Hand-over after the visit to a specialist maker of cage-washing lines for animal laboratories, who sells through dealers.

They need a six-axis handling arm on its own pedestal, with a clamp for four cage bottoms. It takes a row of dirty cages from a stack, turns it over above the dump and lays it on the washer's conveyor. Today people do this all day in dust and spray. They expect 100 arms a year, built to order.

**Given**
- Cages: polysulfone, 400 × 230 × 115 mm, with a rim 10 mm high that stands out 15 mm at each end. Length varies by about 1 mm. Up to 1.5 kg each with bedding, four in a row at 235 mm pitch.
- Tool face to ISO 9409-1-80-6-M8, because dealers also fit other tools.
- Supplies: 6 bar air, and 400 V and 24 V from our control cabinet, which stands apart.
- Concrete floor.

**Targets**
- Payload 45 kg at the tool face, gripper included. Reach 2.05 m from the turning axis to the wrist centre.
- The stations may stand anywhere round the arm.
- One row every 12 seconds.
- Floor space at most 1.4 m square. Standing mass at most 900 kg without the cabinet.
- Protection IP67 for the arm.
- If air or power fails, neither the arm nor the cages may fall. A trapped person must be freed without running the drives.
- A dealer's technician must be able to change any motor with the arm standing in place.
- Works cost at most €45,000 without the cabinet.

**Our side**
We are a machine builder with a milling and welding shop and a jobbing foundry nearby. At this volume metal moulds will not pay back. Our fitters have a crane and hand tools, so alignment must come from the machining.

# The design

**What the load asks of each joint**

The 45 kg includes the gripper. I allow about 30 kg for that, and four full cages add 6 kg. The cages hang far out, so the distance matters as much as the mass.

For the reach I choose a shoulder 175 mm ahead of the turning axis, a lower arm of 900 mm, and a forearm of 960 mm whose line runs 175 mm above the elbow. Stretched out, that gives 175 + 900 + √(960² + 175²) = 2,051 mm.

I estimate 65 kg for the lower arm, 100 kg for the elbow with its drives, and 25 kg each for forearm and wrist. I put the full 45 kg at 480 mm beyond the wrist centre.

- Shoulder: 9.81 × (65 × 0.45 + 100 × 1.0 + 25 × 1.45 + 25 × 1.88) + 441 × 2.36 ≈ 3,100 N m.
- Elbow: about 1,100 N m by the same sum.
- Roll and bend: 441 × 0.48 ≈ 210 N m each.

**One arm on one side**

A balancer, or a parallel bar with the elbow motor low down, would relieve the shoulder. Both add pivots to seal against spray. A cycloidal reducer can carry 3,100 N m directly, so I leave them out and put the elbow motor on its own axis.

The lower arm stands on one side only. A fork would need two aligned bearings at each end. Here the reducers' own bearing pairs carry everything, and their tilting ratings must be confirmed with the supplier.

The arm is a hollow ductile-iron casting with 8 mm walls. At the lower core window its two broad walls alone have a section modulus of about 184,000 mm³. That gives 3.1 × 10⁶ / 184,000 ≈ 17 MPa at rest, and 40 MPa at the drive's peak of 7,300 N m. The window, 140 mm wide and 48 high, raises the stress at its ends. Their fatigue must still be worked out, and the window made rounder if they fail.

**Drives**

For axes 1 to 3, continuous torque is motor × ratio × 0.87, or the reducer's rating if that is lower.

- Shoulder: 26 × 162 × 0.87 = 3,660 N m against 3,100.
- Elbow: 11.5 × 156 × 0.87 = 1,560 N m against 1,100.
- Turn: a 38/110 spur pair and a 46:1 hollow reducer, limited to 1,470 N m by the reducer. At full stretch the inertia is about 630 kg m². The 3,600 N m peak reaches 175°/s in 630 × 3.05 / 3,600 ≈ 0.5 s.
- Roll: 260 N m against 210.
- Bend: 3.2 × 94.5 × 0.73 = 220 N m against 210, plus about 4 for the wrist's own tilting parts. This is the thinnest margin.
- Twist: 120 N m against about 45 with this gripper.

The shoulder figure is a standstill torque. Lifting the full load at 175°/s takes 3,100 × 3.05 ≈ 9.5 kW from a 4.5 kW motor, so it is for short moves only.

All three wrist axes use the same 1 kW motor, which helps the cost.

**Keeping the motors out of the wrist**

Motors at the wrist would be simpler to connect. They are 80 mm square and 150 mm long, though, and would sit in the spray at the end of the reach. I put all three in the elbow housing, behind the forearm.

Roll goes through a spur pair and a hollow reducer. Bend runs through a 25 mm hollow shaft, and twist through a 12 mm shaft inside it. Mitre gears, a spur pair in one cheek and a belt in the other take the motion on to two compact reducers. The three axes are coupled, and the controller has to correct for that.

The inner shaft turns at 60 × 69 = 4,140 rpm. Held only at its ends, 698 mm apart, it would whirl at about 3,000 rpm. A bronze bush at mid-length halves the span and raises this to 12,000.

**Turning a row over**

The gripper's plane lies at 45° to axis 6. Half a turn of axis 6 then brings the row through 90°, and 90° of axis 5 does the rest. With a gripper square to the axis, axis 6 would not help, and axis 5 or the arm would have to tilt the full 180°. Two scoops behind the wrist's fork clear the 180 mm adapter at the ends of axis 5.

The cages are held by shape. Two stainless channels take their rims, with about 9 mm of lip under each end, so they cannot drop out in either position. Turned over, the clamping force holds them up; if they slip, they fall 14 mm onto the channels' other legs. Rubber pads are to take up the spread in cage length. Two 32 mm cylinders pull the outer channel in with 2 × (804 − 113) × 0.6 ≈ 830 N. Open, each end clears its lip by 4 mm.

The outer channel rides on two 16 mm rods that stand out about 460 mm. They droop by about 2 mm under full cages.

**Pieces for a hundred a year**

Without metal moulds, the housings are sand castings. Welded ones would need many seams round the oil chambers. A cored casting gives chamber, ribs and bosses at once, and asks for draft and milling stock. Each reducer seat is milled in one clamping with its threads, so no reducer is aligned by hand.

Base, frame, lower arm, elbow housing, forearm tube and tilt body are ductile iron. Gear case, wrist housing and the cast covers are A356. At the wrist each kilogram costs the shoulder 18 N m.

The spur gears are hobbed and ground from 16MnCr5. Motors, reducers, mitre gears and bearings are bought.

The pedestal is a hollow welded box of S235 on a 1,000 mm plate with a 1,220 mm laminate pad. A solid plinth would break the mass limit. I design it for a tilting moment of 14 kN m, about twice the shoulder's peak torque. The most loaded of three M16 foot bolts sees 2 × 14,000 / (3 × 0.25) ≈ 37 kN, or 238 MPa against the 970 MPa proof stress of class 12.9. The three pads are faced and bored together after welding, and two sleeves locate the robot.

**Cables through a full turn**

Power and signal harnesses lie as loose spirals on a slippery disc in the base. They rise through a 62 mm tube in axis 1 and run outside the lower arm in clamps. A rotary union with slip ring lets axis 6 turn under the last hose.

Axis 1 covers ±180°. A fixed stop would take part of the circle, so a hanging pin swings aside on its lug and stops the arm at 182°. In a fast overrun the pin bends and is replaced.

**Building and servicing**

Reducer 1 goes into the frame and the base onto that. Shoulder drive, lower arm and elbow follow. Forearm, wrist and wrist motors are built on a bench and join as one unit. Harness, covers, oil and gripper come last.

Motor 1 lifts out with its pinion, 80 mm across in a 110 mm pilot. Motor 4 draws out to the rear, 68 mm in 70. Motors 2 and 3 come off sideways once their oil is drained, and 5 and 6 through the rear cover. For motor 6 the cable grommet in the housing's side must come out first, because the key reaches the coupling's set screw through that opening. The brakes sit in the motors, so the arm must be slung before motor 2 or 3 comes off, and the gripper propped before 4, 5 or 6.

**Check against the brief**

The cabinet and the hoist are left out of the model below.

- Payload 45 kg: the drives hold it at their continuous ratings, if its centre lies within 480 mm of the wrist centre and 270 mm of axis 6, but for axis 5 this isn't shown. It needs 212 + 4 = 216 of 220 N m, and the efficiency of 0.73 is an estimate. That must be measured, and motor 5 made stronger if it is below 0.715. To be tested as a whole, once the reducers' tilting ratings are confirmed. This gripper with cages puts about 175 N m on axis 5.
- Reach: met, 2,051 mm.
- Cages and pitch: met, but for the spread in length. The row is 935 mm wide between rods 974 mm apart. Still open is the grip on a cage 1 mm shorter than its neighbours: the pads' hardness must be chosen for it.
- Stations all round: met, ±180°.
- Tool face: met, six M8 on an 80 mm circle, with a 50 mm recess and an 8 mm dowel.
- Row in 12 s: to be tested, with motor heating. A half-turn of axis 1 takes about 1.6 s.
- Floor space: met, 1,220 mm square.
- Concrete floor: missed as drawn. The weight resists at most 805 × 9.81 × 0.61 ≈ 4.8 of the 14 kN m, and the anchors must take the rest. Pad, plate, washer and nut use 68 mm of their 80 mm studs. Longer ones are needed, with a depth calculated for the buyer's concrete.
- Mass: met by estimate, 805 kg.
- IP67: to be tested. The slit cable grommets are the likeliest leaks.
- Power or air failure: to be tested, also for how long the trapped air holds. Every motor has a spring-applied brake, and a piloted check valve in the closing port of each clamp cylinder traps its air. Valves at the elbow would spare the gripper a little weight, but a hose that bursts beyond them would free the clamp. With the outer channel hanging down, it pulls with its rods and the cages at (5.4 + 6) × 9.81 ≈ 110 N, and one cylinder alone holds 415 N.
- Freeing a person: six buttons release the brakes one by one, without the drives. To be tested, since a released axis can sink. Once the arm stands, contactors in the cabinet put resistors across the idle motors 2 to 6 to slow it. The shoulder's motor gives 26 / 20 = 1.3 N m per ampere. With 0.5 Ω in each phase the full load sinks at 3 × 3,100 × 0.5 / (1.3 × 162)² ≈ 0.105 rad/s, or 0.25 m/s at 2.36 m. The same speed allows 2.3 Ω at the elbow and 14 Ω at the wrist. These figures include the windings, whose resistance must be confirmed with the supplier: if the shoulder's alone has more, it sinks faster. A 500 kg hand hoist on a wheeled gantry comes with the arm and is kept by it, to lift it off a person. At the wrist centre that takes 3,100 / 1.88 ≈ 1,650 N and the gears' friction. The buttons need the cabinet's 24 V and would be dead in a power cut, so a battery there feeds them, but not the controller's own release line. All six brakes draw 3 × 0.7 + 3 × 0.3 = 3 A, so 3 Ah last an hour. A hand in the clamp comes free when the air is uncoupled and the hand vents of both check valves are pressed, through a hole in each gripper lid.
- Motor change: met by the layout for motors 1 to 5, with the arm slung or the gripper propped as above. Motor 6 is to be tested, since grommet and harness must be moved aside to free it. Spare motors 1 and 4 come with their pinions, which are shrunk on.
- Cost: not costed. Sand castings, bought drives and one wrist motor type serve it, but their prices must be added up against the €45,000 before release.

Two weak spots remain. There are no encoders on the outputs, so gear play goes into the position. Its sum at the gripper must be calculated, and encoders added if it uses up the 4 mm by which the open lips clear. And the wrist conduit will probably limit axis 4 well before its ±400°; the usable range must be found by trial.

design.py (build123d, millimetres) builds the pieces and their assembly, and ends with product, the parts list, where each made piece names the folder of its shop programs. Its other words: bodies: what moves as one, the first standing still; joins: how the copies of a body hold; joints: a tree, each at 0 in the pose drawn; stops: copies that meet at the end of a range; couples: gears, screws, belts and cables; followers: pushed along until they touch; order: each copy with the way it comes from, and how far; show: about six seconds of the product at work; stands: false if it is held, hung or bolted down; mounted: what a wall, door or bench holds; pushed: stays until it is moved on; yearly: how many are made in a year; spec: the ratings, loads, sizes and flows of such a product; drives: what moves each axis; tools: tool points with their payload; harnesses: wires and cables with their ends, holds and runs, cut to length. Part 1 of 6:

FILE: design.py
"""Six-axis cage handling arm, 45 kg and 2.05 m, on its pedestal, with a clamp for four cage bottoms."""
import math
from bisect import bisect
from collections import defaultdict, namedtuple
from contextlib import contextmanager
from dataclasses import dataclass
from itertools import accumulate

from build123d import *


# ---------------------------------------------------------------- sizes
# Each link has its own frame: x forward, y to the robot's left, z up in the calibration pose.
# An outline is a list of circles (u, v, radius) that it wraps anticlockwise; a negative radius is a hollow.
# A profile is a list of (radius, level) that is spun about an axis; a third number rounds that corner.

# Axes
AXIS_1_X, SHOULDER_X, SHOULDER_Z, ARM_LENGTH, FOREARM_Z, FOREARM_LENGTH, FLANGE_X = 55, 175, 495, 900, 175, 960, 135
POSE = {"turn": 111, "shoulder": -31, "elbow": 29.5, "roll": -29, "bend": 56, "twist": 43}
RANGES = {"turn": (-180, 180), "shoulder": (-90, 150), "elbow": (-180, 75), "roll": (-400, 400), "bend": (-125, 120), "twist": (-400, 400)}
SHOULDER, ELBOW, ROLL = (SHOULDER_X, SHOULDER_Z), (0, ARM_LENGTH), (0, FOREARM_Z)

# Standards and fits
PITCH = {3: 0.5, 4: 0.7, 5: 0.8, 6: 1, 8: 1.25, 10: 1.5, 12: 1.75, 16: 2}  # ISO 261
CLEARANCE = {3: 3.4, 4: 4.5, 5: 5.5, 6: 6.6, 8: 9, 10: 11, 12: 13.5, 16: 18}  # ISO 273
CAP_HEAD = {3: (5.5, 2.5), 4: (7, 3), 5: (8.5, 4), 6: (10, 5), 8: (13, 6), 10: (16, 8), 12: (18, 10), 16: (24, 14)}  # ISO 4762: head, key
BUTTON_HEAD = {4: (7.6, 2.2, 2.5), 5: (9.5, 2.75, 3), 6: (10.5, 3.3, 4), 8: (14, 4.4, 5), 10: (17.5, 5.5, 6)}  # ISO 7380: head, height, key
Key = namedtuple("Key", "width height length shaft_depth hub_depth")  # DIN 6885 A
SMALL_KEY, LONG_KEY, MOTOR_KEY, LARGE_KEY = Key(4, 4, 12, 2.5, 1.8), Key(4, 4, 14, 2.5, 1.8), Key(5, 5, 16, 3, 2.3), Key(8, 7, 40, 4, 3.3)
TUBE_KEY = Key(8, 5, 14, 3.1, 2)  # the low form of DIN 6885-3, for a hollow shaft
TURN_KEY, ROLL_KEY = Key(8, 7, 20, 4, 3.3), Key(5, 5, 12, 3, 2.3)  # they only clock wheels that are shrunk on thin hollow shafts
PRESS, HUB_PLAY, PILOT_PLAY, LEAD_IN, DRILL_POINT = 0.02, 0.03, 0.1, 0.5, 140
SHRINK = {12: 0.012, 16: 0.024, 24: 0.03, 40: 0.036, 90: 0.05}  # gears of 12 bore are drawn on cold by a screw in the shaft's end; the others go on warm
DRAW_SCREW, PULLER_SCREW, PULLER_CIRCLE = 4, 6, 50
SLIDE, END_PLAY = 0.005, 0.1  # of a bearing ring that floats in its seat
SET_SCREW = (4, 5)  # ISO 4026
GASKET = 1  # drawn as cut; its screws squeeze it by about 15 per cent

# Pedestal
FLOOR_PAD, FLOOR_PAD_T, PLATE, PLATE_T, ANCHOR_PITCH, ANCHOR_LENGTH = 1220, 30, 1000, 20, 458, 80
RISER, RISER_H, RISER_T, TOP, TOP_T, BOSS, BOSS_T, PAD, PAD_T = 580, 150, 12, 640, 25, 160, 25, 150, 25
RISER_Z = FLOOR_PAD_T + PLATE_T
TOP_Z = RISER_Z + RISER_H + TOP_T
FOOT_Z = TOP_Z + BOSS_T + PAD_T
SLEEVE_D, SLEEVE_BORE, SLEEVE_LENGTH = 25, 17, 20

# Base
FOOT_CIRCLE, LUG_H, COLLAR_Z, BOX_X, BOX_HALF, BOX_H, BOX_DRAFT = 500, 40, 126, -330, 134, 160, 2
BASE_PROFILE = [(0, 0), (228, 0), (225, 65, 10), (203, 80, 20), (180, 83, 6), (160, COLLAR_Z), (0, COLLAR_Z)]
BASE_CEILING, BASE_SEAT, BOX_FLOOR, BOX_WALL_R, BOTTOM_D, BOTTOM_Z, BOTTOM_T = 85, 105, 12, 194, 438, 7, 3
BASE_GUIDE_R, BASE_GUIDE_ANGLE, BASE_GUIDE_Z, GLIDE_T = 146, 142, 55, 2  # the clamp at which the harness starts its spiral, and the disc that this lies on
BOTTOM_OPENING, BOTTOM_FLANGE_Z, DRAIN_Y, DRAIN_Z, SUMP_Y = 392, 23, -181, 95, -76
PANEL, PANEL_DOME, PANEL_FLANGE, PANEL_DEPTH, PANEL_WALL = (244, 148), (212, 116), 10, 58, 6
TUBE_D, TUBE_BORE, TUBE_LENGTH, TUBE_FLANGE, TUBE_FLANGE_T = 70, 62, 185, 98, 6
MEASURING_BOARD, BRAKE_BOARD, BOARD_T, STANDOFF = (150, 70), (132, 46), 1.6, 12
BOARD_SCREW_SEAT, BONDED_SEAL = 6, (3.6, 7.5, 1)  # under the heads of the four screws through the floor
CELL_AT, CELL_PEGS = (10, -25), [(2.75, 6), (49.25, -6)]  # holder for an AA cell

# Frame
DRUM_R, DRUM_Z, DRUM_TOP, RING_R, RING_Y = 165, 130, 288, 178, -70
FRAME_SEAT, FRAME_ROOF, SHOULDER_SEAT = 187, 254, -25
MOTOR_1_Z, MOTOR_1_ANGLE, MOTOR_2_Y = 315, 190, 68
STOP_PIN_X, STOP_PIN_D, STOP_FACE_Z = 204, 34, 225
STOP_PIVOT_Z, STOP_PIVOT_D, STOP_PIVOT_LENGTH, STOP_PIN_ENDS, STOP_SWING = 270, 16, 70, (-104, 16), 24
BASE_LUG, BASE_LUG_Z = (34, 28), 180  # the pin swings aside on this lug and stops axis 1 at 182 degrees
FRAME_CLAMP, REAR_CLAMP, FRAME_GUIDE = (-45, -168, 225), (-186, 62, 276), (0, -18, 335)
GLAND_D, GLAND_Z, GLAND_DEPTH, GLAND_GRIP = 80, 290, 16, (0.3, 2.4)  # the grommet that closes the cable way through axis 1; its seat squeezes body and bead

# Lower arm; rows: level, rear and front edge, inner and outer side, fullness, parting
ARM_PARTING, ARM_WALL, SEAT_RELIEF, ARM_PLUG_SEAT = 150, 8, 11, 13
ARM_ROWS = [(z, -half, half, inner, outer, (4.5, 3.5), ARM_PARTING) for z, half, inner, outer in (
    (-92, 80, 86, 208), (-50, 120, 86, 212), (0, 133, 86, 215), (70, 137, 88, 219), (170, 133, 93, 224), (300, 128, 97, 231),
    (470, 125, 108, 236), (620, 119, 121, 237), (770, 108, 134, 232), (850, 96, 139, 227), (900, 78, 139, 223), (950, 56, 139, 220))]
HUB_R, HUB_Y, HUB_FLOOR, HUB_RIM, HUB_RECESS = 148, -72, -114, -157, (88, 138, 188, 352)
HEAD_R, HEAD_Y, HEAD_FLOOR, HEAD_RIM, HEAD_RECESS = 99, -135, -170, -204, (42, 86, -14, 194)
ARM_WINDOWS = [(98, 70, 24), (838, 54, 22)]  # level, half length, half height
ARM_CLAMPS, ARM_CLAMP_Y, ARM_BOSSES, ARM_BOSS_X = (148, 744), -244, [(192, -230), (482, -241)], 56
ARM_PLUGS = [(-62, HUB_Y, -214), (ARM_LENGTH, HEAD_Y, -226)]  # level, inner and outer face
DAMPER, DAMPER_AT = (70, 36, 12), (124, -162, 312)
HUB_BOSS = (141, -168, 24)

# End stops: two dampers on the arm's inner side for each of axes 2 and 3 meet milled faces, just behind the controller's range
Stop = namedtuple("Stop", "axis radius y damper root angles")  # angles: of the dampers' faces, from upright toward the front
SHOULDER_STOP, ELBOW_STOP = Stop((0, 0), 222, -81, (70, 22, 12), -106, (-19, 19)), Stop(ELBOW, 144, -122, (46, 20, 12), -143, (152, 213))
OVERRUN, STOP_RIB_T, LEDGE_Y, LEDGE_T, STOP_LUG_Y = 2, 20, -89, 22, -130
MARK_D, MARK_DEPTH = 3, 2  # two drilled marks at each axis face each other in the calibration pose

# Elbow housing and gear case; sections: level, half width, bottom, top, corner radius
HOUSING_SECTIONS = [(-112, 100, 76, 316, 48), (-35, 106, 68, 325, 50), (105, 108, 68, 327, 52), (153, 108, 68, 323, 54)]
HOUSING_REAR, HOUSING_FRONT, HOUSING_WALL, MOTOR_PLATE_T = HOUSING_SECTIONS[0][0], HOUSING_SECTIONS[-1][0], 8, 12
CASE_REAR, CASE_SHOULDER, NOSE_X = HOUSING_FRONT + MOTOR_PLATE_T, 245, 395
ELBOW_HUB_R, ELBOW_SEAT, MOTOR_3_Y, REAR_COVER_DEPTH, REAR_COVER_SEAT = 121, -92, 50, 46, 9
ROLL_SEAT, CASE_SCREW_SEAT, NOSE_BEARING_X = 230, 205, 370
BRIDGE_X, BRIDGE_T, LANTERN_LENGTH, LANTERN_PILOT, POST_D, WRIST_MOTOR_ANGLE = 95, 12, 60, 60, 20, 27
POST_SPIGOT, PULLEY_X, BELT_TAKE_UP, NUT_PLATE_T = (12, 3), 116, 2, 5
CABLE_ENTRY, CABLE_ENTRY_D, LAMP_AT, SHELF_Z, CASE_PAD_Z = (50, 158), 54, (230, 0, 302), 264, 76
SIDE_FACE_Y, SIDE_COVER_T, BELT_WINDOW_AT, BELT_WINDOW, WINDOW_RIM = 116, 3, (91, 252), (92, 56), 13  # two pads on the left side, for the belt cover and the cable entry
GROMMET_RING, GROMMET_FLANGE, GROMMET_SEAT, GROMMET_NECK = (90, 50, 79), (64, 4.8), (68, 4), 13.5  # outside, bore, screw circle; the ring squeezes the flange by a sixth

# Forearm
FOREARM_REAR, FOREARM_FRONT, FOREARM_SCREW_SEAT, WRIST_PILOT = 398, 735, 717, 130
FOREARM_PROFILE = [(73, FOREARM_REAR), (74, 413, 6), (62, 429, 24), (60, 560), (62, 681, 40), (100, 725, 10), (100, FOREARM_FRONT)]
SPINDLE_D, SPINDLE_REAR, SPINDLE_FRONT, SPINDLE_WALL = 100, 256, 402, 22
OUTER_SHAFT, INNER_SHAFT = (25, 15, 31.5, 740), (12, 0, 14.5, 772)  # diameter, bore, ends behind the mitre apex
SHAFT_BUSH = (12.06, 14.85, 20)  # halves the inner shaft's span: it whirls at 12,000 rpm and runs at 4,140

# Wrist, about its centre; rows: level, bottom, top, right and left side, fullness, parting
WRIST_REAR, CHEEK_R, FORK_GAP, CHEEK_FLOOR, CHEEK_Y, WRIST_COVER_H = FOREARM_FRONT - FOREARM_LENGTH, 79, 53, 64, 90, 15
WRIST_ROWS = [(x, -high, high, -wide, wide, n, 0) for x, high, wide, n in (
    (WRIST_REAR, 100, 99, 2.05), (-195, 99, 96, 2.2), (-160, 93, 87, 2.9), (-110, 85, 86, 4), (-50, 81, 86, 5), (0, CHEEK_R - 1, 84, 5))]
CROSS_X, TILT_R, TILT_HALF, TILT_NOSE, TILT_SEAT, TILT_PILOT = -110, 52, 51, 62, 22, 5
TOOL_ROOM, TOOL_ROOM_ANGLE = [(0, 122), (82, 122), (92, 130), (92, 230), (0, 230)], 126  # two scoops behind the fork take the adapter and its screws at the ends of axis 5
WRIST_PORT, WRIST_PORT_Z = (-144, 0), 49
WRIST_BOSS, TILT_LUG = (-205, -44, 89), (40, 59, 44, 53)
RIGHT_FLOOR, TILT_SEAL_Y, TRUNNION_SEAT, TRUNNION_END = 74, 56, 72, 77  # the right cheek holds the tilt seal and, 1 behind it, the bearing
CARTRIDGE_D, CARTRIDGE_FLANGE, TRUNNION_FLANGE, CARTRIDGE_IN, SEAL_AT, CARTRIDGE_OUT, CROSS_SHAFT_D, CROSS_SHAFT_END = 60, 84, 65, 40, 52, 70, 12, 92
FLANGE_D, FLANGE_T, FLANGE_CIRCLE, FLANGE_RECESS, FLANGE_RECESS_DEPTH, DOWEL_D = 100, 14, 80, 50, 6.5, 8  # ISO 9409-1-80-6-M8

# Gearing
MODULE, BACKLASH, BELT_PITCH, BELT_BACK = 2, 0.16, 5, 1.7
MOTOR_BELT_CENTRES, IDLER_AT, IDLER_THROW, IDLER_SEAT, IDLER_POST_H = 92.4, (55, 33), 1.5, 7, 15  # for belts of 320 and 425
Gear = namedtuple("Gear", "teeth width bore key hub length")
TURN_PINION, TURN_WHEEL = Gear(38, 26, 24, LARGE_KEY, 44, 86), Gear(110, 22, 90, TURN_KEY, 0, 22)
ROLL_PINION, ROLL_WHEEL = Gear(32, 18, 16, MOTOR_KEY, 0, 18), Gear(60, 16, 40, ROLL_KEY, 0, 16)  # the pinion passes its motor's pilot hole
BEND_PINION, BEND_WHEEL = Gear(50, 13, 12, SMALL_KEY, 0, 13), Gear(60, 13, 12, SMALL_KEY, 0, 13)
Pulley = namedtuple("Pulley", "teeth width bore key")
MOTOR_PULLEY, SHAFT_PULLEY, WRIST_PULLEY = Pulley(24, 20, 16, MOTOR_KEY), Pulley(30, 20, 25, TUBE_KEY), Pulley(40, 13, 12, SMALL_KEY)
SMALL_MITRE, LARGE_MITRE, SPACER_D, SPACER_LENGTH = 18, 28, 16, 9
BEARINGS = {"6001": (12, 28, 8), "6201": (12, 32, 10), "61905": (25, 42, 9), "6305": (25, 62, 17), "61812": (60, 78, 10), "61820": (100, 125, 13)}
NEEDLE_BEARING, NEEDLE_SEAT_D = (12, 16, 10), 15.985  # HK1210, in N6
COLLAR, THRUST_WASHER, SHIM = (12, 22, 12), (12.2, 22, 0.45), (12.2, 18, 1)  # bore, outside, width
SHAFT_BEARING_AT, RETAINER_D, RETAINER_T, BEARING_SLEEVE_D = 46, 96, 3, 72
REAR_BEARING_DEPTH, SEAL_BOSS_D = 10, 54  # the rear bearing floats 1 off the floor of its seat, and a web parts it from the seal
CIRCLIP = (24, 28.4, 0.65)  # a spiral ring, which takes a shallow groove; the mitre's thrust goes the other way
LOCK_WASHER = (5.1, 9.2, 1.2)  # DIN 127 B, M5
LARGE_WASHER = (8.4, 24, 2)  # ISO 7093, M8
TUBE_SEAL, NOSE_SEAL, SHAFT_SEAL, CARTRIDGE_SEAL, TILT_SEAL = (70, 90, 10), (100, 130, 12), (25, 37, 5), (15, 24, 7), (60, 70, 7)  # DIN 3760 form A

# Servo motors, with their standstill torque: the flange face is z = 0 and the shaft points to +z
Motor = namedtuple("Motor", "name side length pilot circle screw flange shaft reach key key_at grams")  # grams: case, rotor, stator, brake, resolver
TURN_MOTOR = Motor("AC servo motor 400 V 3.5 kW, 15 N m, with resolver and 24 V holding brake", 124, 265, 110, 145, 8, 14, 24, 50, LARGE_KEY, 28, (5600, 3400, 5100, 1750, 150))
SHOULDER_MOTOR = Motor("AC servo motor 400 V 4.5 kW, 26 N m, with resolver and 24 V holding brake", 155, 265, 130, 165, 10, 14, 28, 50, LARGE_KEY, 28, (7800, 5000, 7600, 2450, 150))
ELBOW_MOTOR = Motor("AC servo motor 400 V 3 kW, 11.5 N m, with resolver and 24 V holding brake", 124, 220, 110, 145, 8, 14, 24, 50, LARGE_KEY, 28, (4300, 2750, 4000, 1330, 120))
WRIST_MOTOR = Motor("AC servo motor 400 V 1 kW, 3.2 N m, with resolver and 24 V holding brake", 80, 150, 70, 90, 5, 8, 16, 40, MOTOR_KEY, 30, (1750, 700, 950, 280, 20))

# Gripper, about the wrist centre: its plane lies at 45 degrees to axis 6
GRIPPER_ANGLE, ADAPTER_D, ADAPTER_T, SWIVEL_D, SWIVEL_LENGTH, BACK_PLATE_T = 45, 180, 16, 170, 84, 12
SWIVEL_BORE, SWIVEL_SPIGOT, SWIVEL_CIRCLE, SWIVEL_JOURNAL, SWIVEL_RING, SWIVEL_PLAY = 104, (112, 3), 128, 146, (176, 2, 45), 0.1
INLET_ANGLE, INLET_BLOCK, INLET_AT, OUTLET_BLOCK, OUTLET_AT, PORT_R = 135, (42, 30), 29, (72, 32), 66, 110  # the swivel's port blocks
TORQUE_PIN, TORQUE_PIN_R, TORQUE_ARM_W, TORQUE_ARM_T = (10, 51), 100, 24, 4  # on the left of the wrist
LEVEL, LEVEL_AT, RAIL_SLOT, RAIL_SLOTS_Y = (12, 44, 12), (427, -15), (8, 30, 6), (-410, -300, 300, 410)
CHEEK_IN, CHEEK_T, SHEET_T, VALVE_BOX_T, BRACKET_T, HOSE_BRACKET_T = 90, 12, 1.5, 3, 6, 5
BODY_X, BODY_HALF, BODY_TOP, BODY_H, BODY_WALL, BODY_FLOOR, BODY_POCKET_X = (255, 445), 480, -236, 54, 12, 5, 400
SIDE_BLOCK_W, SIDE_BLOCK_Z, DOG_NOTCH, DOG_X, DOG_T = 30, (-282, -230), (337, 398), 348, 16
ROD_D, ROD_Y, ROD_Z, ROD_X, BUSH_D, BUSH_LENGTH = 16, 495, -245, (55, 905), 20, 25
BAR, BAR_WALL, BAR_LENGTH, INNER_BAR_X, CLAMP_PAD = 30, 3, 1030, 467, (200, 22, 18)
CAGE, CAGE_PITCH, CAGE_RIM, CAGE_WALL = (400, 230, 115), 235, 15, 2.5
CYLINDER_Y, CYLINDER_Z, CYLINDER_SIDE, CYLINDER_LENGTH, STROKE = 435, -261, 47, 74, 30  # ISO 21287, bore 32
CLAMP_TRAVEL = STROKE - 3
VALVE_BOX_X, VALVE_BOX_Y, VALVE_BOX_Z, VALVE_BOX_DEPTH, SHELF = (412, 606), -146, 145, 62, (345, 530, 40, 20)
HOSE_STAY_X, HOSE_STAY_Y, HOSE_STAY_W, HOSE_CLAMP_Z = 500, 125, 40, 185  # the wrist hose's clamp, on the left of the forearm
HOSE_BRACKET_ANGLE, HOSE_BRACKET_SKEW, HOSE_BRACKET_W = 168, 15, 46  # round axis 6, and against it
HOSE_BRACKET_LEGS = [(30, 0), (100, 45), (62, 75)]  # length and slope of foot, strut and the tab for the gland
HOSE_GLAND_THREAD, HOSE_GLAND_BODY, GLAND_NUT = (32, 1.5, 13), (39, 40), (41, 6)  # EN 60423, M32 x 1.5
CHECK_VENT_AT, CHECK_VALVE_LENGTH = 14, 39  # of the clamp's check valves, from the cylinder's side
Clamp = namedtuple("Clamp", "length width height grooves apart screws")
CABLE_GUIDE, BASE_CLAMP = (Clamp(76, 20, 18, grooves, 26, 62) for grooves in ((21.5, 18), (16, 19)))  # in the base the cables lie loose, without their conduit
CABLE_CLAMP, HOSE_CLAMP = Clamp(68, 20, 14.5, (21.5, 16.5), 23, 54), Clamp(58, 25, 19.5, (28,), 0, 44)


# ---------------------------------------------------------------- patterns and outlines
def polar(radius, angle, centre=(0, 0)):
    return centre[0] + radius * math.cos(math.radians(angle)), centre[1] + radius * math.sin(math.radians(angle))


def ring(circle, count, first=0, centre=(0, 0)):
    return [polar(circle / 2, first + 360 * k / count, centre) for k in range(count)]


def screw_groups(circle, first, pitch, centre=(0, 0)):
    """Three groups of five, between the three crankshafts of a reducer."""
    return [polar(circle / 2, first + 120 * group + pitch * k, centre) for group in range(3) for k in range(-2, 3)]


def corners(wide, high, centre=(0, 0)):
    return [(centre[0] + u * wide / 2, centre[1] + v * high / 2) for u, v in ((-1, -1), (1, -1), (1, 1), (-1, 1))]


def span(u0, u1, v0, v1, r=0):
    return [(u0 + r, v0 + r, r), (u1 - r, v0 + r, r), (u1 - r, v1 - r, r), (u0 + r, v1 - r, r)]


def oblong(wide, high, r=0, centre=(0, 0)):
    return [(u, v, r) for u, v in corners(wide - 2 * r, high - 2 * r, centre)]


def grown(circles, by):
    return [(u, v, r + by) for u, v, r in circles]


def swung(circles, angle):
    return [(*polar(v, angle + 90, polar(u, angle)), r) for u, v, r in circles]


def kidney(inner, outer, start, end, centre=(0, 0)):
    middle, half = (outer + inner) / 2, (outer - inner) / 2
    return [(*polar(middle, start, centre), half), (*centre, outer), (*polar(middle, end, centre), half), (*centre, -inner)]


def crowned(half, bottom, top, r, crown=3):
    """A housing's section: top and bottom fall away from the parting in the middle."""
    low, high = bottom + crown + r, top - crown - r
    return [(r - half, low, r), (0, bottom + r, r), (half - r, low, r), (half - r, high, r), (0, top - r, r), (r - half, high, r)]


def centres(a, b):
    return MODULE * (a.teeth + b.teeth) / 2


WAYS = {"+x": (1, 0, 0), "-x": (-1, 0, 0), "+y": (0, 1, 0), "-y": (0, -1, 0), "+z": (0, 0, 1), "-z": (0, 0, -1)}
CENTRE = [(0, 0)]


def across(axis, level):
    """The plane square to an axis; its coordinates are the other two, in the order x, y, z."""
    return {"x": Plane.YZ.offset(level), "y": Plane.XZ.offset(-level), "z": Plane.XY.offset(level)}[axis[-1]]


def stand(way, level, spot=(0, 0), turn=0):
    """A place on that plane, with its z along the way."""
    plane = across(way, level)
    return Location(Plane(plane.from_local_coords(spot), plane.x_dir, WAYS[way])) * Rot(0, 0, turn)


def tangents(circles):
    """The angle on each circle at which the outline leaves it for the next."""
    pairs = zip(circles, circles[1:] + circles[:1])
    return [math.degrees(math.atan2(b[1] - a[1], b[0] - a[0]) - math.acos(round((a[2] - b[2]) / math.dist(a[:2], b[:2]), 10))) for a, b in pairs]


def outline(circles, plane=Plane.XY):
    """The sketch that wraps the circles with tangent lines."""
    with BuildSketch(plane) as sketch:
        if len(circles) == 1:
            with Locations(circles[0][:2]):
                Circle(circles[0][2])
        else:
            leaves = tangents(circles)
            with BuildLine():
                for k, (a, b) in enumerate(zip(circles, circles[1:] + circles[:1])):
                    if a[2]:
                        sweep = (leaves[k] - leaves[k - 1]) % 360 - 360 * (a[2] < 0)
                        ThreePointArc(*[polar(a[2], leaves[k - 1] + share * sweep, a) for share in (0, 0.5, 1)])
                    start, end = polar(a[2], leaves[k], a), polar(b[2], leaves[k], b)
                    if math.dist(start, end) > 1e-4:
                        Line(start, end)
            make_face()
    return sketch.sketch


# ---------------------------------------------------------------- features, called inside BuildPart
def prism(circles, axis, start, end, mode=Mode.ADD):
    extrude(outline(circles, across(axis, min(start, end))), amount=abs(end - start), dir=WAYS["+" + axis], mode=mode)


def blend(sections, axis, mode=Mode.ADD):
    """A ruled loft through (level, outline)."""
    loft([outline(circles, across(axis, level)).face() for level, circles in sections], ruled=True, mode=mode)


def drafted(circles, axis, steps, mode=Mode.ADD):
    """An outline that is grown or shrunk at each (level, by)."""
    blend([(level, grown(circles, by)) for level, by in steps], axis, mode)


def spin(profile, axis="z", centre=(0, 0), mode=Mode.ADD):
    place = Plane(stand("+" + axis, 0, centre, 47))
    with BuildSketch(Plane(place.origin, place.x_dir, -place.y_dir)) as half:
        with BuildLine():
            Polyline(*[p[:2] for k, p in enumerate(profile) if p != profile[k - 1]], close=True)
        make_face()
        for r, level, radius in (p for p in profile if len(p) > 2):
            fillet(half.vertices().sort_by_distance((r, level))[0], radius)
    revolve(half.sketch, Axis(place.origin, place.z_dir), mode=mode)


def blend_in(radius):
    """Fillets the line along which the last body meets the others."""
    fillet(edges(Select.NEW), radius)


def sleeve(outer, bore, start, end, edge=0):
    """The profile of a disc or tube, with its outer edges broken."""
    r = outer / 2
    return [(bore / 2, start), (r - edge, start), (r, start + edge), (r, end - edge), (r - edge, end), (bore / 2, end)]


def spigoted(outer, bore, length, spigot, play):
    """The profile of a spacer that a spigot centres at each end."""
    r, high = (spigot[0] - play) / 2, spigot[1]
    foot = [(bore / 2, -high), (r - LEAD_IN, -high), (r, LEAD_IN - high), (r, 0), (outer / 2 - LEAD_IN, 0), (outer / 2, LEAD_IN)]
    return foot + [(radius, length - z) for radius, z in foot[::-1]]


def boss(d, axis, centre, root, top):
    spin([(0, root), (d / 2 + abs(top - root) / 6, root), (d / 2, top), (0, top)], axis, centre)


@dataclass
class Cut:
    """Holes or a pocket that enter a face at a level, against its outward way.
    kind: drill, tap, ream, spot (a flat seat for a head), bore, fit (a bore with a lead-in) or pocket (spots is its outline)."""
    kind: str
    way: str
    level: float
    spots: list
    d: float
    depth: float
    through: bool = False
    island: float = 0
    fine: float = 0
    frame: Location = None
    tip: float = DRILL_POINT

    @property
    def pitch(self):
        return self.fine or PITCH[self.d]

    @property
    def drilled(self):
        """Diameter and full depth of the drilled hole."""
        if self.kind == "tap":
            return round(self.d - self.pitch, 2), self.depth + 3 * self.pitch
        return (self.d - (0.2 if self.d <= 13 else 0.25), self.depth + 2) if self.kind == "ream" else (self.d, self.depth)

    def places(self, lift=0):
        return [(self.frame or Location()) * stand(self.way, self.level, spot) * Pos(0, 0, lift) for spot in self.spots]

    def profile(self):
        r, inner, lead = self.d / 2, self.island / 2, LEAD_IN * (self.kind == "fit")
        points = [(inner, 0), (r + lead, 0), (r, -lead), (r, -self.depth)]
        if self.through or self.kind in ("spot", "bore", "fit"):
            return points + [(inner, -self.depth)]
        d, deep = self.drilled
        return points + [(d / 2, -self.depth), (d / 2, -deep), (0, -deep - d / 2 / math.tan(math.radians(self.tip / 2)))]

    def threads(self):
        return [{"male": False, "d": self.d, "pitch": self.pitch, "from": list(a.position), "to": list(b.position)} for a, b in zip(self.places(), self.places(-self.depth))]


def passage(way, level, spots, screw, depth):
    """Clearance holes for screws."""
    return Cut("drill", way, level, spots, CLEARANCE[screw], depth, through=True)


def dowel_slot(way, level, spot, depth, through=True):
    """For a dowel that only clocks a piece: it points at the pilot or the first dowel."""
    return Cut("pocket", way, level, [(*end, (DOWEL_D + HUB_PLAY) / 2) for end in ring(1, 2, 90, spot)], 0, depth, through)


def mark(way, level, spot, tip=DRILL_POINT):
    return Cut("drill", way, level, [spot], MARK_D, MARK_DEPTH, tip=tip)


def radial(circles, axis, angle):
    """An outline in x and z that is given upright over an axis, turned forward about it."""
    return [(axis[0] + u, axis[1] + v, r) for u, v, r in swung(circles, -angle)]


def beside(stop, side, near, far, r, more=2):
    """An upright outline as long as a stop's damper, between two distances to one side of its face."""
    return span(*sorted((side * near, side * far)), stop.radius - stop.damper[0] / 2 - more, stop.radius + stop.damper[0] / 2 + more, r)


def notches(spots, centre, width):
    """Outlines of the seats for screw heads in a sloping face, open away from the centre."""
    ends = [polar(width, math.degrees(math.atan2(v - centre[1], u - centre[0])), (u, v)) for u, v in spots]
    return [[(*spot, width / 2), (*end, width / 2)] for spot, end in zip(spots, ends)]


def machine(cuts):
    for cut in cuts.values():
        if cut.kind == "pocket":
            prism(cut.spots, cut.way[1], cut.level, cut.level - cut.depth * sum(WAYS[cut.way]), Mode.SUBTRACT)
        else:
            add([place * spun(cut.profile()) for place in cut.places()], mode=Mode.SUBTRACT)


def key_seat(key, d, at):
    """The seat of a key in a shaft along z, on its +x side."""
    reach, r = (key.length - key.width) / 2 + 0.1, key.width / 2
    return Cut("pocket", "+x", d / 2, [(0, at - reach, r), (0, at + reach, r)], 0, key.shaft_depth)


def draw_thread(way, level):
    return Cut("tap", way, level, CENTRE, DRAW_SCREW, 10, tip=118)


def keyway(key, bore, start, end):
    prism(span(0, bore / 2 + key.hub_depth, -key.width / 2, key.width / 2), "z", start, end, Mode.SUBTRACT)


# ---------------------------------------------------------------- families of pieces
def set_screw_holes(bore, outer, *levels):
    """In a hub along z, opposite its keyway."""
    return Cut("tap", "-x", -outer / 2, [(0, z) for z in levels], SET_SCREW[0], (outer - bore) / 2 + 0.5, True)


def spun(profile, cuts=None):
    with BuildPart() as piece:
        spin(profile)
        machine(cuts or {})
    return piece.part


def plate(circles, thickness, cuts=None):
    with BuildPart() as piece:
        extrude(outline(circles), amount=thickness)
        machine(cuts or {})
    return piece.part


Strip = namedtuple("Strip", "path thickness width cuts")  # path: corners (x, z) of the middle of the sheet; inner bend radius = thickness


def folded(strip):
    t, left, right = strip.thickness, [], []
    ways = [math.degrees(math.atan2(b[1] - a[1], b[0] - a[0])) for a, b in zip(strip.path, strip.path[1:])]
    for point, before, after in zip(strip.path, ways[:1] + ways, ways + ways[-1:]):
        bend = (after - before + 180) % 360 - 180
        if bend:
            middle = math.copysign(1.5 * t, bend)
            centre = polar(middle / math.cos(math.radians(bend / 2)), before + bend / 2 + 90, point)
            right.append((*centre, middle + t / 2))
            left.append((*centre, t / 2 - middle))
        else:
            right.append((*polar(t / 2, before - 90, point), 0))
            left.append((*polar(t / 2, before + 90, point), 0))
    with BuildPart() as piece:
        prism(right + left[::-1], "y", -strip.width / 2, strip.width / 2)
        machine(strip.cuts)
    return piece.part


def section(x, y0, y1, z0, z1, n, mid, slope):
    """A link's section at x: widest at mid, as full as n says above and below, and leaning in by the draft."""
    y, half, edges = (y0 + y1) / 2, (y1 - y0) / 2, []
    for high, power in zip((z1 - mid, z0 - mid), n):
        lean = min(slope * abs(high), 0.6 * half)
        turns = [k * math.pi / 400 for k in range(401)]
        rise = [abs(math.sin(t)) ** (2 / power) if 0 < k < 400 else 0 for k, t in enumerate(turns)]
        fine = [Vector(x, y + (half - lean * r) * math.copysign(abs(math.cos(t)) ** (2 / power), math.cos(t)), mid + high * r) for t, r in zip(turns, rise)]
        run = [0, *accumulate((b - a).length for a, b in zip(fine, fine[1:]))]
        spots = [(bisect(run, s := run[-1] * k / 12) - 1, s) for k in range(1, 12)]
        points = [fine[0], *(fine[i] + (fine[i + 1] - fine[i]) * ((s - run[i]) / (run[i + 1] - run[i])) for i, s in spots), fine[-1]]
        ways = [Vector(0, -lean, way * high).normalized() * (run[-1] / 12) for way in (1, -1)]
        edges.append(Edge.make_spline(points, ways, parameters=list(range(13)), scale=False))
    return Wire(edges)


def even(rows, count=24):
    """Rows at even steps, on curves that pass through the given ones and never overshoot them."""
    flat = [(*r[:5], *(r[5] if isinstance(r[5], tuple) else (r[5], r[5])), r[6]) for r in rows]
    steps = [math.hypot(b[0] - a[0], max(abs(v - u) for u, v in zip(a[1:5], b[1:5]))) for a, b in zip(flat, flat[1:])]
    rates = [[(v - u) / h for u, v in zip(a, b)] for a, b, h in zip(flat, flat[1:], steps)]
    slopes = [rates[0], *([2 * p * q / (p + q) if p * q > 0 else 0 for p, q in zip(a, b)] for a, b in zip(rates, rates[1:])), rates[-1]]
    out = []
    for i in range(count):
        s, k = i * sum(steps) / (count - 1), 0
        while k < len(steps) - 1 and s > steps[k]:
            s, k = s - steps[k], k + 1
        t, h = s / steps[k], steps[k]
        r = [(1 + 2 * t) * (1 - t) ** 2 * a + t * (1 - t) ** 2 * h * p + t * t * (3 - 2 * t) * b + t * t * (t - 1) * h * q for a, b, p, q in zip(flat[k], flat[k + 1], slopes[k], slopes[k + 1])]
        out.append((*r[:5], (r[5], r[6]), r[7]))
    return out


def sculpted(rows, at, wall=0, draft=2):
    """A smooth solid through the rows, or the room that a wall leaves inside it."""
    rows = [(x, y0 + wall, y1 - wall, z0 + wall, z1 - wall, n, mid) for x, y0, y1, z0, z1, n, mid in rows]
    return Solid.make_loft([at * section(*row, math.tan(math.radians(draft))) for row in even(rows)])


# ---------------------------------------------------------------- reducers and motors, bought
# A reducer's mounting face is z = 0 and its output looks to +z. Cranks, discs, pins, lip seal and O-rings stay undrawn.
Reducer = namedtuple("Reducer", "name ratio outer flange body ends race carrier face bore screw circle count out_screw out_spots grip grams")
REDUCER_1 = Reducer("hollow cycloidal reducer 1470 N m, 46 to 1", 46, 293, (0, 22), 250, (-26, 74), 240, 220, 82, 102, 10, 272, 12, 12, ring(170, 12, 15), 0, 33000)
REDUCER_2 = Reducer("cycloidal reducer 3720 N m, 162 to 1", 162, 300, (0, 25), 256, (-67, 43), 248, 236, 51, 44, 12, 276, 16, 12, screw_groups(210, 90, 12), 0, 44000)
REDUCER_3 = Reducer("cycloidal reducer 1600 N m, 156 to 1", 156, 228, (0, 20), 186, (-57, 36), 176, 160, 47, 44, 8, 208, 16, 10, screw_groups(136, 30, 16), 0, 20000)
REDUCER_4 = Reducer("hollow cycloidal reducer 265 N m, 55 to 1", 55, 150, (-15, 0), 120, (-25, 25), 112, 100, 30, 48, 6, 136, 8, 8, ring(84, 8), 55, 4800)
REDUCER_5 = Reducer("compact cycloidal reducer 220 N m, 63 to 1", 63, 126, (-8, 0), 105, (-14, 36), 97, 88, CHEEK_FLOOR - TILT_SEAT, 22, 5, 116, 12, 8, ring(68, 3, 46) + ring(68, 3, 74), 46, 3700)
REDUCER_6 = Reducer("compact cycloidal reducer 120 N m, 69 to 1", 69, 100, (0, 46), 76, (-4, 46), 80, 74, 59, 22, 5, 88, 8, 6, ring(64, 6, 15), 0, 2700)
OUTPUT_PILOT, OUTPUT_DOWEL, OUTPUT_DOWEL_DEPTH = 3, [polar(20, 90)], 9  # a spigot centres the tool flange in reducer 6, and one dowel clocks it
INPUT_COLLAR = (4, 10)  # the bearing that locates an input shaft


def case_spots(unit, centre=(0, 0)):
    return ring(unit.circle, unit.count, 180 / unit.count, centre)


def race_levels(unit):
    """Where the two main bearings start, and their width."""
    width = round((unit.ends[1] - unit.ends[0]) / 6)
    return unit.ends[0] + (3 if unit.grip else 10), unit.ends[1] - 3 - width, width


def output_cuts(unit):
    if not unit.grip:
        return {"threads": Cut("tap", "+z", unit.face, unit.out_spots, unit.out_screw, 2 * unit.out_screw),
                **({"dowel": Cut("bore", "+z", unit.face, OUTPUT_DOWEL, DOWEL_D + HUB_PLAY, OUTPUT_DOWEL_DEPTH + 1)} if unit is REDUCER_6 else {})}
    deep = unit.face - unit.ends[0]
    return {"holes": passage("-z", unit.ends[0], unit.out_spots, unit.out_screw, deep),
            **({"heads": Cut("spot", "-z", unit.ends[0], unit.out_spots, 14, deep - unit.grip)} if deep > unit.grip else {})}


def make_reducer_case(unit):
    first, second, width = race_levels(unit)
    with BuildPart() as case:
        spin(sleeve(unit.body - PILOT_PLAY, unit.bore, *unit.ends, LEAD_IN))
        spin(sleeve(unit.outer, unit.bore, *unit.flange, LEAD_IN))
        spin(sleeve(unit.carrier + 0.4, 0, unit.ends[0] + (0 if unit.grip else 5), unit.ends[1]), mode=Mode.SUBTRACT)
        for start in (first, second):
            spin(sleeve(unit.race, 0, start, start + width), mode=Mode.SUBTRACT)
        machine({"screws": passage("+z", unit.flange[1], case_spots(unit), unit.screw, unit.flange[1] - unit.flange[0])})
        if unit is REDUCER_6:
            machine({"mark": mark("+y", unit.outer / 2, (0, unit.ends[1] - 4))})
    return case.part


def make_reducer_output(unit):
    first, second, width = race_levels(unit)
    with BuildPart() as carrier:
        spin(sleeve(unit.carrier - PILOT_PLAY, unit.bore, unit.ends[0] + (0 if unit.grip else 6), unit.face, LEAD_IN))
        spin(sleeve(unit.race, unit.carrier - 4.06, first - 0.03, second + width + 0.03), mode=Mode.SUBTRACT)
        spin(sleeve(unit.bore + 8, 0, *INPUT_COLLAR), mode=Mode.SUBTRACT)
        machine(output_cuts(unit))
    return carrier.part


def make_reducer_bearing(unit):
    return spun(sleeve(unit.race, unit.carrier - 4, 0, race_levels(unit)[2]))


def make_reducer_input(unit, gear, shoulder, bore):
    """The input shaft, with a keyed seat for a gear behind the shoulder."""
    with BuildPart() as shaft:
        spin(sleeve(unit.bore - 0.2, bore, shoulder, unit.face - 8))
        spin(sleeve(unit.bore + 7.9, bore, INPUT_COLLAR[0] + 0.03, INPUT_COLLAR[1] - 0.03))
        spin(sleeve(gear.bore, bore, shoulder - gear.length, shoulder + 1, LEAD_IN))
        machine({"key seat": key_seat(gear.key, gear.bore, shoulder - gear.length / 2)})
        if gear is BEND_WHEEL:
            machine({"draw thread": draw_thread("-z", shoulder - gear.length)})
    return shaft.part


def input_gear_thread(unit, motor):
    return set_screw_holes(motor.shaft, unit.bore - 2, motor.key_at)


def make_input_gear(unit, motor, length):
    """The reducer's sun gear, which a key and a set screw hold on the motor's shaft; it stands in the motor's frame."""
    with BuildPart() as gear:
        spin(sleeve(unit.bore - 2, 0, 7, length - 30, LEAD_IN))
        spin(sleeve(26, 0, length - 31, length, LEAD_IN))
        spin(sleeve(motor.shaft + HUB_PLAY, 0, 7, motor.reach + 2), mode=Mode.SUBTRACT)
        keyway(motor.key, motor.shaft, 7, motor.reach)
        machine({"set screw": input_gear_thread(unit, motor)})
    return gear.part


def motor_spots(motor, centre=(0, 0)):
    return ring(motor.circle, 4, 45, centre)


def motor_sockets(motor):
    """Mouths of the power and the resolver socket: on the case's +x side, just ahead of the cap, or in the end of a wrist motor."""
    if motor is WRIST_MOTOR:
        return [stand("-z", -motor.length, (0, y)) for y in (-18, 18)]
    return [stand("+x", motor.side / 2 + 8, (y, 28 - motor.length)) for y in (-18, 18)]


def motor_bays(motor):
    """Diameter, start and end of the stator, the brake and the resolver."""
    bore, at = motor.side - 24, lambda share: -round(share * motor.length)
    return {"stator": (bore, at(0.58), at(0.1)), "brake": (bore, at(0.8), at(0.65)), "resolver": (bore / 2, at(0.93), at(0.85))}


def make_motor_case(motor):
    half, cap = motor.side / 2, 12 - motor.length
    screw = motor_spots(motor)[0]
    notch = screw[0] - motor.screw - 3
    with BuildPart() as case:
        prism(oblong(motor.side, motor.side, 8), "z", cap + 1, 0)
        prism(oblong(motor.side - 2, motor.side - 2, 8), "z", cap, cap + 1)  # seam of the cap
        drafted(oblong(motor.side, motor.side, 8), "z", [(-motor.length, -3), (3 - motor.length, 0), (cap, 0)])
        for angle in range(0, 360, 90):  # flutes for the screws
            prism(swung([(*screw, motor.screw), (half + 1, notch, 0), (half + 1, half + 1, 0), (notch, half + 1, 0)], angle), "z", -motor.length, -motor.flange, Mode.SUBTRACT)
        spin(sleeve(motor.pilot - PILOT_PLAY, 0, -1, 6, LEAD_IN))
        if motor is not WRIST_MOTOR:
            for mouth, d in zip(motor_sockets(motor), (26 if motor is SHOULDER_MOTOR else 20, 14)):
                add(mouth * spun(sleeve(d, 0, -9, 0, LEAD_IN)))
            prism(oblong(70, 26, 3, (0, cap + 18)), "x", -half - 3, -half)  # blanking plate
            for y in (-26, 26):
                spin(sleeve(8, 3, -half - 6, -half - 3), "x", (y, cap + 18))
        for d, start, end in motor_bays(motor).values():
            spin(sleeve(d, 0, start, end), mode=Mode.SUBTRACT)
        spin(sleeve(motor.shaft + 4.06, 0, motor_bays(motor)["resolver"][1], 6), mode=Mode.SUBTRACT)
        machine({"screws": passage("+z", 0, motor_spots(motor), motor.screw, motor.flange)})
    return case.part


def make_motor_rotor(motor):
    bays = motor_bays(motor)
    (bore, start, end), brake_face = bays["stator"], bays["brake"][2]
    with BuildPart() as rotor:
        spin(sleeve(motor.shaft + 4, 0, bays["resolver"][1] + 0.05, 7))
        spin(sleeve(motor.shaft, 0, 0, motor.reach, LEAD_IN))
        spin(sleeve(0.6 * bore - 1, 0, start + 6, end - 6))  # magnets
        spin(sleeve(0.8 * bore - 1, 0, brake_face - 7.95, brake_face - 4.05))  # friction disc
        machine({"key seat": key_seat(motor.key, motor.shaft, motor.key_at)})
    return rotor.part


def make_motor_stator(motor):
    bore, start, end = motor_bays(motor)["stator"]
    return spun(sleeve(bore, 0.6 * bore, start, end, 3))


def make_motor_brake(motor):
    bore, start, end = motor_bays(motor)["brake"]
    with BuildPart() as brake:
        spin(sleeve(bore, motor.shaft + 8, start, end))
        spin(sleeve(0.8 * bore, 0, end - 8, end - 4), mode=Mode.SUBTRACT)  # between armature and end plate
    return brake.part


def make_motor_resolver(motor):
    d, start, end = motor_bays(motor)["resolver"]
    return spun(sleeve(d, motor.shaft + 5, start, end))


def motor_seat(name, motor, way, level, centre, wall):
    return {f"{name} O-ring seat": Cut("bore", way, level, [centre], motor.pilot + 8, 2.4),
            f"{name} pilot": Cut("fit", way, level - 2.4 * sum(WAYS[way]), [centre], motor.pilot, wall),
            f"{name} screws": Cut("tap", way, level, motor_spots(motor, centre), motor.screw, 14)}


def bearing_seat(size):
    return BEARINGS[size][1] - PRESS, BEARINGS[size][2]


def oil_port(name, way, level, spots, wall, proud=8):
    """A spot face at the level and an M10x1 thread into the gear chamber, for a DIN 908 plug."""
    return {f"{name} face": Cut("spot", way, level + proud * sum(WAYS[way]), spots, 18, proud),
            name: Cut("tap", way, level, spots, 10, 10, wall <= 12, fine=1),
            f"{name} way": Cut("drill", way, level, spots, 9, wall)}


def clamp_spots(clamp, centre, angle=0):
    return ring(clamp.screws, 2, angle, centre)


# ---------------------------------------------------------------- pedestal
ANCHORS = [(u * ANCHOR_PITCH, v * ANCHOR_PITCH) for u in (-1, 0, 1) for v in (-1, 0, 1) if u or v]
FEET = ring(FOOT_CIRCLE, 3, 180, (AXIS_1_X, 0))
AIR_BRACKET_AT, AIR_BRACKET_T = (316, -285), 4
FLOOR_PAD_OUTLINE = oblong(FLOOR_PAD, FLOOR_PAD, 10)
FLOOR_PAD_CUTS = {"anchor holes": Cut("bore", "+z", FLOOR_PAD_T, ANCHORS, 20, FLOOR_PAD_T, True)}
FLOOR_PLATE_OUTLINE = oblong(PLATE, PLATE, 5)
FLOOR_PLATE_CUTS = {"anchor holes and drain": Cut("bore", "+z", PLATE_T, ANCHORS + CENTRE, 20, PLATE_T, True)}
RISER_WALL_OUTLINE = span(-RISER / 2, RISER / 2 - RISER_T, 0, RISER_H)
RISER_TOP_OUTLINE = oblong(TOP, TOP, 5)
RISER_TOP_CUTS = {"vent": Cut("bore", "+z", TOP_T, CENTRE, 30, TOP_T, True),
                  "bracket screws": Cut("tap", "+x", TOP / 2, ring(40, 2, 0, (AIR_BRACKET_AT[1], TOP_T / 2)), 6, 14)}
FOOT_BOSS_OUTLINE = oblong(BOSS, BOSS, 5)
FOOT_BOSS_CUTS = {"foot bolt": Cut("tap", "+z", BOSS_T, CENTRE, 16, BOSS_T, True)}
FOOT_PAD_OUTLINE = oblong(PAD, PAD)
FOOT_PAD_CUTS = {"sleeve seat": Cut("fit", "+z", PAD_T, CENTRE, SLEEVE_D, SLEEVE_LENGTH / 2), "foot bolt": passage("+z", PAD_T, CENTRE, 16, PAD_T)}
GUIDE_SLEEVE = sleeve(SLEEVE_D - 0.04, SLEEVE_BORE, 0, SLEEVE_LENGTH, LEAD_IN)
AIR_BRACKET_OUTLINE = span(-35, 35, 0, 145, 4)
AIR_BRACKET_CUTS = {"foot": passage("-z", 0, ring(40, 2, 0, (0, TOP_T / 2)), 6, AIR_BRACKET_T), "air unit": passage("-z", 0, ring(30, 2, 0, (0, 120)), 5, AIR_BRACKET_T)}


def make_floor_pad():
    return plate(FLOOR_PAD_OUTLINE, FLOOR_PAD_T, FLOOR_PAD_CUTS)


def make_floor_plate():
    return plate(FLOOR_PLATE_OUTLINE, PLATE_T, FLOOR_PLATE_CUTS)


def make_riser_wall():
    return plate(RISER_WALL_OUTLINE, RISER_T)


def make_riser_top():
    return plate(RISER_TOP_OUTLINE, TOP_T, RISER_TOP_CUTS)


def make_foot_boss():
    return plate(FOOT_BOSS_OUTLINE, BOSS_T, FOOT_BOSS_CUTS)


def make_foot_pad():
    return plate(FOOT_PAD_OUTLINE, PAD_T, FOOT_PAD_CUTS)


def make_guide_sleeve():
    return spun(GUIDE_SLEEVE)


def make_air_bracket():
    return plate(AIR_BRACKET_OUTLINE, AIR_BRACKET_T, AIR_BRACKET_CUTS)


AIR_UNIT_THREADS, AIR_COUPLING_Y = Cut("tap", "-x", 0, ring(30, 2), 5, 10), -120


def make_air_unit():
    """Regulator with its knob, pressure switch, filter with its guarded bowl, and the coupling of the supply."""
    with BuildPart() as unit:
        prism(span(0, 50, -85, 26, 6), "z", -24, 24)
        spin([(0, 24), (13, 24), (13, 34), (18, 36), (17, 74), (14, 77), (0, 77)], "z", (25, 0))
        drafted(oblong(46, 50, 12, (25, -58)), "z", [(-134, -7), (-126, -1), (-24, 0)])
        for x, y in ring(50, 4, 0, (25, -58)):  # windows of the guard
            prism(oblong(12, 12, 2, (x, y)), "z", -112, -52, Mode.SUBTRACT)
        spin(sleeve(10, 0, -146, -130, 1), "z", (25, -58))  # drain
        prism(oblong(26, 22, 3, (25, -36)), "z", 24, 42)
        for y, top in ((-36, 52), (-62, 38)):
            spin(sleeve(12, 0, 20, top, 1), "z", (25, y))
        spin(sleeve(16, 0, AIR_COUPLING_Y, 40, 1), "y", (25, 0))
        spin(sleeve(24, 0, AIR_COUPLING_Y + 6, -95, 2), "y", (25, 0))
        spin(sleeve(40, 0, 49, 70, 2), "x")  # gauge
        machine({"screws": AIR_UNIT_THREADS})
    return unit.part


# ---------------------------------------------------------------- base
LUG = [(185, -44, 14), (268, -28, 16), (268, 28, 16), (185, 44, 14)]
LUG_CREST = [(125, -32, 10), (156, -28, 10), (156, 28, 10), (125, 32, 10)]
PANEL_SEAT = Pos(BOX_X, 0, 0) * Rot(0, BOX_DRAFT, 0) * Location(Plane((0, 0, 77), (0, -1, 0), (-1, 0, 0)))
PANEL_SCREWS = corners(PANEL[0] - 18, PANEL[1] - 18) + ring(PANEL[1] - 16, 2, 90)
PANEL_OUTLINE, PANEL_OPENING = oblong(*PANEL, 10), oblong(PANEL_DOME[0] - 12, PANEL_DOME[1] - 12, 12)
BOARD_AT, BASE_LUG_AT, CALIBRATION_AT = (-280, 0), (-STOP_PIN_X - 1, 0), polar(190, 98)
BOARD_POSTS = corners(MEASURING_BOARD[1] - 10, MEASURING_BOARD[0] - 10, BOARD_AT)
BOTTOM_SCREWS, TUBE_SCREWS = ring(414, 12), ring(87, 3, 60)
EARTH_AT, EARTH_LEVEL, LUG_T = [(0, 24)], -125, 0.8  # behind the connector seat

BASE_CUTS = {
    "reducer clearance": Cut("bore", "+z", COLLAR_Z, CENTRE, REDUCER_1.body + 6, COLLAR_Z - BASE_SEAT - 5),
    "reducer seat": Cut("fit", "+z", BASE_SEAT + 5, CENTRE, REDUCER_1.carrier, 5),
    "cable tube seat": Cut("bore", "+z", BASE_SEAT, CENTRE, TUBE_D + 0.2, BASE_SEAT - BASE_CEILING + 2, True),
    "reducer screws": passage("+z", BASE_SEAT, REDUCER_1.out_spots, 12, BASE_SEAT - BASE_CEILING + 2),
    "washer faces": Cut("bore", "+z", LUG_H + 3, ring(FOOT_CIRCLE, 3), 36, 3),
    "foot bolts": Cut("bore", "+z", LUG_H, ring(FOOT_CIRCLE, 3), 18.5, LUG_H, True),
    "calibration pin faces": Cut("bore", "+z", 100, [CALIBRATION_AT], 26, 20),
    "calibration pin": Cut("tap", "+z", 80, [CALIBRATION_AT], 8, 12),
    "buffer": Cut("tap", "+z", 94, [polar(188, 25)], 8, 12),
    "bottom plate recess": Cut("bore", "-z", 0, CENTRE, BOTTOM_D + 2, BOTTOM_Z),
    "screw head face": Cut("bore", "-z", BASE_CEILING - 3, CENTRE, 196, 3),
    "O-ring seat": Cut("bore", "-z", BASE_CEILING, CENTRE, TUBE_D + 5.4, 1.6),
    "sleeve seats": Cut("fit", "-z", 0, ring(FOOT_CIRCLE, 3)[1:], SLEEVE_D, SLEEVE_LENGTH / 2 + 0.2),
    "bottom plate screws": Cut("tap", "-z", BOTTOM_Z, BOTTOM_SCREWS, 5, 10),
    "cable tube screws": Cut("tap", "-z", BASE_CEILING, TUBE_SCREWS, 5, 12),
    "cable guide screws": Cut("tap", "-z", BASE_GUIDE_Z, clamp_spots(BASE_CLAMP, polar(BASE_GUIDE_R, BASE_GUIDE_ANGLE), BASE_GUIDE_ANGLE), 6, 12),
    "board screw heads": Cut("spot", "-z", 0, BOARD_POSTS, 8, BOARD_SCREW_SEAT),
    "board screws": passage("-z", 0, BOARD_POSTS, 3, BOX_FLOOR),
    "earth face": Cut("spot", "+z", EARTH_LEVEL + 2, EARTH_AT, 24, 2, frame=PANEL_SEAT),  # left bare of paint
    "earth screw": Cut("tap", "+z", EARTH_LEVEL, EARTH_AT, 5, 10, frame=PANEL_SEAT),
    "sump channel": Cut("pocket", "+z", BASE_SEAT, [(0, SUMP_Y, 6), (0, -45, 6)], 0, 4),  # from the reducer's bore to the drain
    "sump": Cut("drill", "+z", BASE_SEAT, [(0, SUMP_Y)], 9, BASE_SEAT - DRAIN_Z),
    "drain way": Cut("drill", "-y", DRAIN_Y, [(0, DRAIN_Z)], 9, SUMP_Y - DRAIN_Y - 1, tip=118),
    "drain plug": Cut("tap", "-y", DRAIN_Y, [(0, DRAIN_Z)], 10, 12, fine=1),
    "mark": mark("-y", -164, (0, COLLAR_Z - 6), tip=118),
    "panel screws": Cut("tap", "+z", 0, PANEL_SCREWS, 5, 11, frame=PANEL_SEAT)}


def base_skin():
    lean = math.tan(math.radians(BOX_DRAFT))
    with BuildPart() as skin:
        drafted(span(BOX_X, -100, -BOX_HALF, BOX_HALF, 14), "z", [(0, 0), (BOX_H - 6, (6 - BOX_H) * lean), (BOX_H, -11)])  # connector box
        spin([(0, 100), (150, 100), (172, 120), (182, BOX_H + 1), (0, BOX_H + 1)], mode=Mode.SUBTRACT)
        spin(BASE_PROFILE)
        blend_in(5)
        for angle in (0, 120, 240):  # three lugs, each between two webs
            blend([(0, swung(LUG, angle)), (LUG_H + 6, swung(grown(LUG, -2), angle)), (120, swung(LUG_CREST, angle))], "z")
            drafted(swung(span(190, 330, -30, 30, 18), angle), "z", [(LUG_H + 2, 0), (COLLAR_Z, 4)], Mode.SUBTRACT)
        for side in (-1, 1):  # fills the wedge between box and lug
            blend([(74, [(-131, side * 133, 16)]), (110, [(-116, side * 131, 7)])], "z")
        for angle in (42, 56, 70, 84, -28, -42, -56, -70):  # ribs round the collar
            blend([(76, swung([(152, 0, 7), (186, 0, 7)], angle)), (112, swung([(152, 0, 5), (168, 0, 5)], angle))], "z")
            blend_in(3)
        drafted(span(-13, 13, DRAIN_Y - 1, -150, 6), "z", [(78, 0), (DRAIN_Z + 13, -2)])  # for the drain plug
        blend([(BOX_H - 2, oblong(BASE_LUG[0] + 4, BASE_LUG[1] + 8, 5, BASE_LUG_AT)), (BASE_LUG_Z, oblong(*BASE_LUG, 3, BASE_LUG_AT))], "z")  # for the stop pin
        blend_in(2.5)
        boss(26, "z", BASE_CUTS["buffer"].spots[0], 76, BASE_CUTS["buffer"].level)
        spin([(0, BASE_SEAT + 8), (122, BASE_SEAT + 8), (124, COLLAR_Z), (0, COLLAR_Z)], mode=Mode.SUBTRACT)
    return skin.part


def base_room():
    with BuildPart() as room:
        drafted(span(BOX_X + 14, -150, 14 - BOX_HALF, BOX_HALF - 14, 24), "z", [(BOX_FLOOR, 0), (BOX_H - 11, -5)])
        spin(sleeve(2 * BOX_WALL_R, 0, 66, BOX_H), mode=Mode.SUBTRACT)
        spin([(0, 0), (BOTTOM_OPENING / 2, 0), (BOTTOM_OPENING / 2, BOTTOM_FLANGE_Z), (214, BOTTOM_FLANGE_Z + 2), (212, 55), (196, 68), (170, 71), (150, BASE_CEILING - 2), (31, BASE_CEILING - 2), (30, BASE_SEAT + 8), (0, BASE_SEAT + 8)])
        for angle in (0, 120, 240):
            drafted(swung(span(176, 300, -42, 42, 26), angle), "z", [(0, 0), (BASE_CEILING, 4)], Mode.SUBTRACT)
        drafted(swung(oblong(80, 22, 8, (BASE_GUIDE_R, 0)), BASE_GUIDE_ANGLE), "z", [(BASE_GUIDE_Z, 0), (BASE_CEILING, 2)], Mode.SUBTRACT)
        drafted([(*CALIBRATION_AT, 10)], "z", [(58, 0), (BASE_CEILING, 3)], Mode.SUBTRACT)  # keeps the calibration thread blind
        blend([(118, span(-200, -180, -22, 22, 5)), (BOX_H - 10, span(-232, -180, -26, 26, 5))], "z", Mode.SUBTRACT)  # a corbel under the stop lug
        add([place * spun(sleeve(16, 0, -20, 0, 2)) for place in BASE_CUTS["panel screws"].places()], mode=Mode.SUBTRACT)
        add(BASE_CUTS["earth face"].places()[0] * spun(sleeve(20, 0, -14, 0, 1)), mode=Mode.SUBTRACT)
        for spot in BOTTOM_SCREWS[5:8]:  # where the box's floor lies under the flange
            spin(sleeve(18, 0, BOX_FLOOR - 4, BOTTOM_FLANGE_Z, 2), "z", spot, Mode.SUBTRACT)
        extrude(outline(PANEL_OPENING, Plane(PANEL_SEAT).offset(1)), amount=-26)
    return room.part


def make_base():
    with BuildPart() as base:
        add(base_skin())
        add(base_room(), mode=Mode.SUBTRACT)
        machine(BASE_CUTS)
    return base.part


BOTTOM_PLATE_OUTLINE = [(0, 0, BOTTOM_D / 2)]
BOTTOM_PLATE_CUTS = {"screws": passage("+z", BOTTOM_T, BOTTOM_SCREWS, 5, BOTTOM_T)}
BOTTOM_GASKET_CUTS = {"opening": Cut("bore", "+z", GASKET, CENTRE, BOTTOM_OPENING, GASKET, True), "screws": passage("+z", GASKET, BOTTOM_SCREWS, 5, GASKET)}
GLIDE_DISC_OUTLINE = [(*spot, 152) for spot in ring(84, 3, 60)]  # its lobes lie between the feet
CABLE_TUBE = [(TUBE_BORE / 2 + 3, -TUBE_FLANGE_T), (TUBE_FLANGE / 2, -TUBE_FLANGE_T), (TUBE_FLANGE / 2, 0), (TUBE_D / 2, 0),
              (TUBE_D / 2, TUBE_LENGTH - 3), (TUBE_D / 2 - 1, TUBE_LENGTH), (TUBE_BORE / 2 + 1, TUBE_LENGTH), (TUBE_BORE / 2, TUBE_LENGTH - 1), (TUBE_BORE / 2, 3 - TUBE_FLANGE_T)]
CABLE_TUBE_CUTS = {"screws": passage("-z", -TUBE_FLANGE_T, TUBE_SCREWS, 5, TUBE_FLANGE_T)}


def make_bottom_plate():
    return plate(BOTTOM_PLATE_OUTLINE, BOTTOM_T, BOTTOM_PLATE_CUTS)


def make_bottom_gasket():
    return plate(BOTTOM_PLATE_OUTLINE, GASKET, BOTTOM_GASKET_CUTS)


def make_glide_disc():
    return plate(GLIDE_DISC_OUTLINE, GLIDE_T)


def make_cable_tube():
    return spun(CABLE_TUBE, CABLE_TUBE_CUTS)


BRAKE_BOARD_AT, POWER_SOCKET_AT, SIGNAL_SOCKETS, AIR_INLET_AT, BUTTON_PITCH = (-28, 21), (-26, -23), [(52, 22), (80, 22)], (66, -12), 19
BRAKE_POSTS = corners(BRAKE_BOARD[0] - 10, BRAKE_BOARD[1] - 10, BRAKE_BOARD_AT)
BUTTONS = [(BUTTON_PITCH * (k - 2.5), 13) for k in range(6)]
POWER_SOCKET_SCREWS, POWER_WINDOW = corners(130, 32, POWER_SOCKET_AT), (113, 36)  # heavy-duty housing, size 24 B
COVER_EARTH_AT, COVER_EARTH_LEVEL = [(80, -34)], 40
BUTTON_GUARD_T, BUTTON_WELL, PLUNGER_HEAD, PLUNGER_D, STANDOFF_STUD = 8, (16, 2), (8, 1.45), 6, 6
BUTTON_TRAVEL = BUTTON_WELL[1] - PLUNGER_HEAD[1]  # just past the switch's own stroke, the floor of the well takes a blow
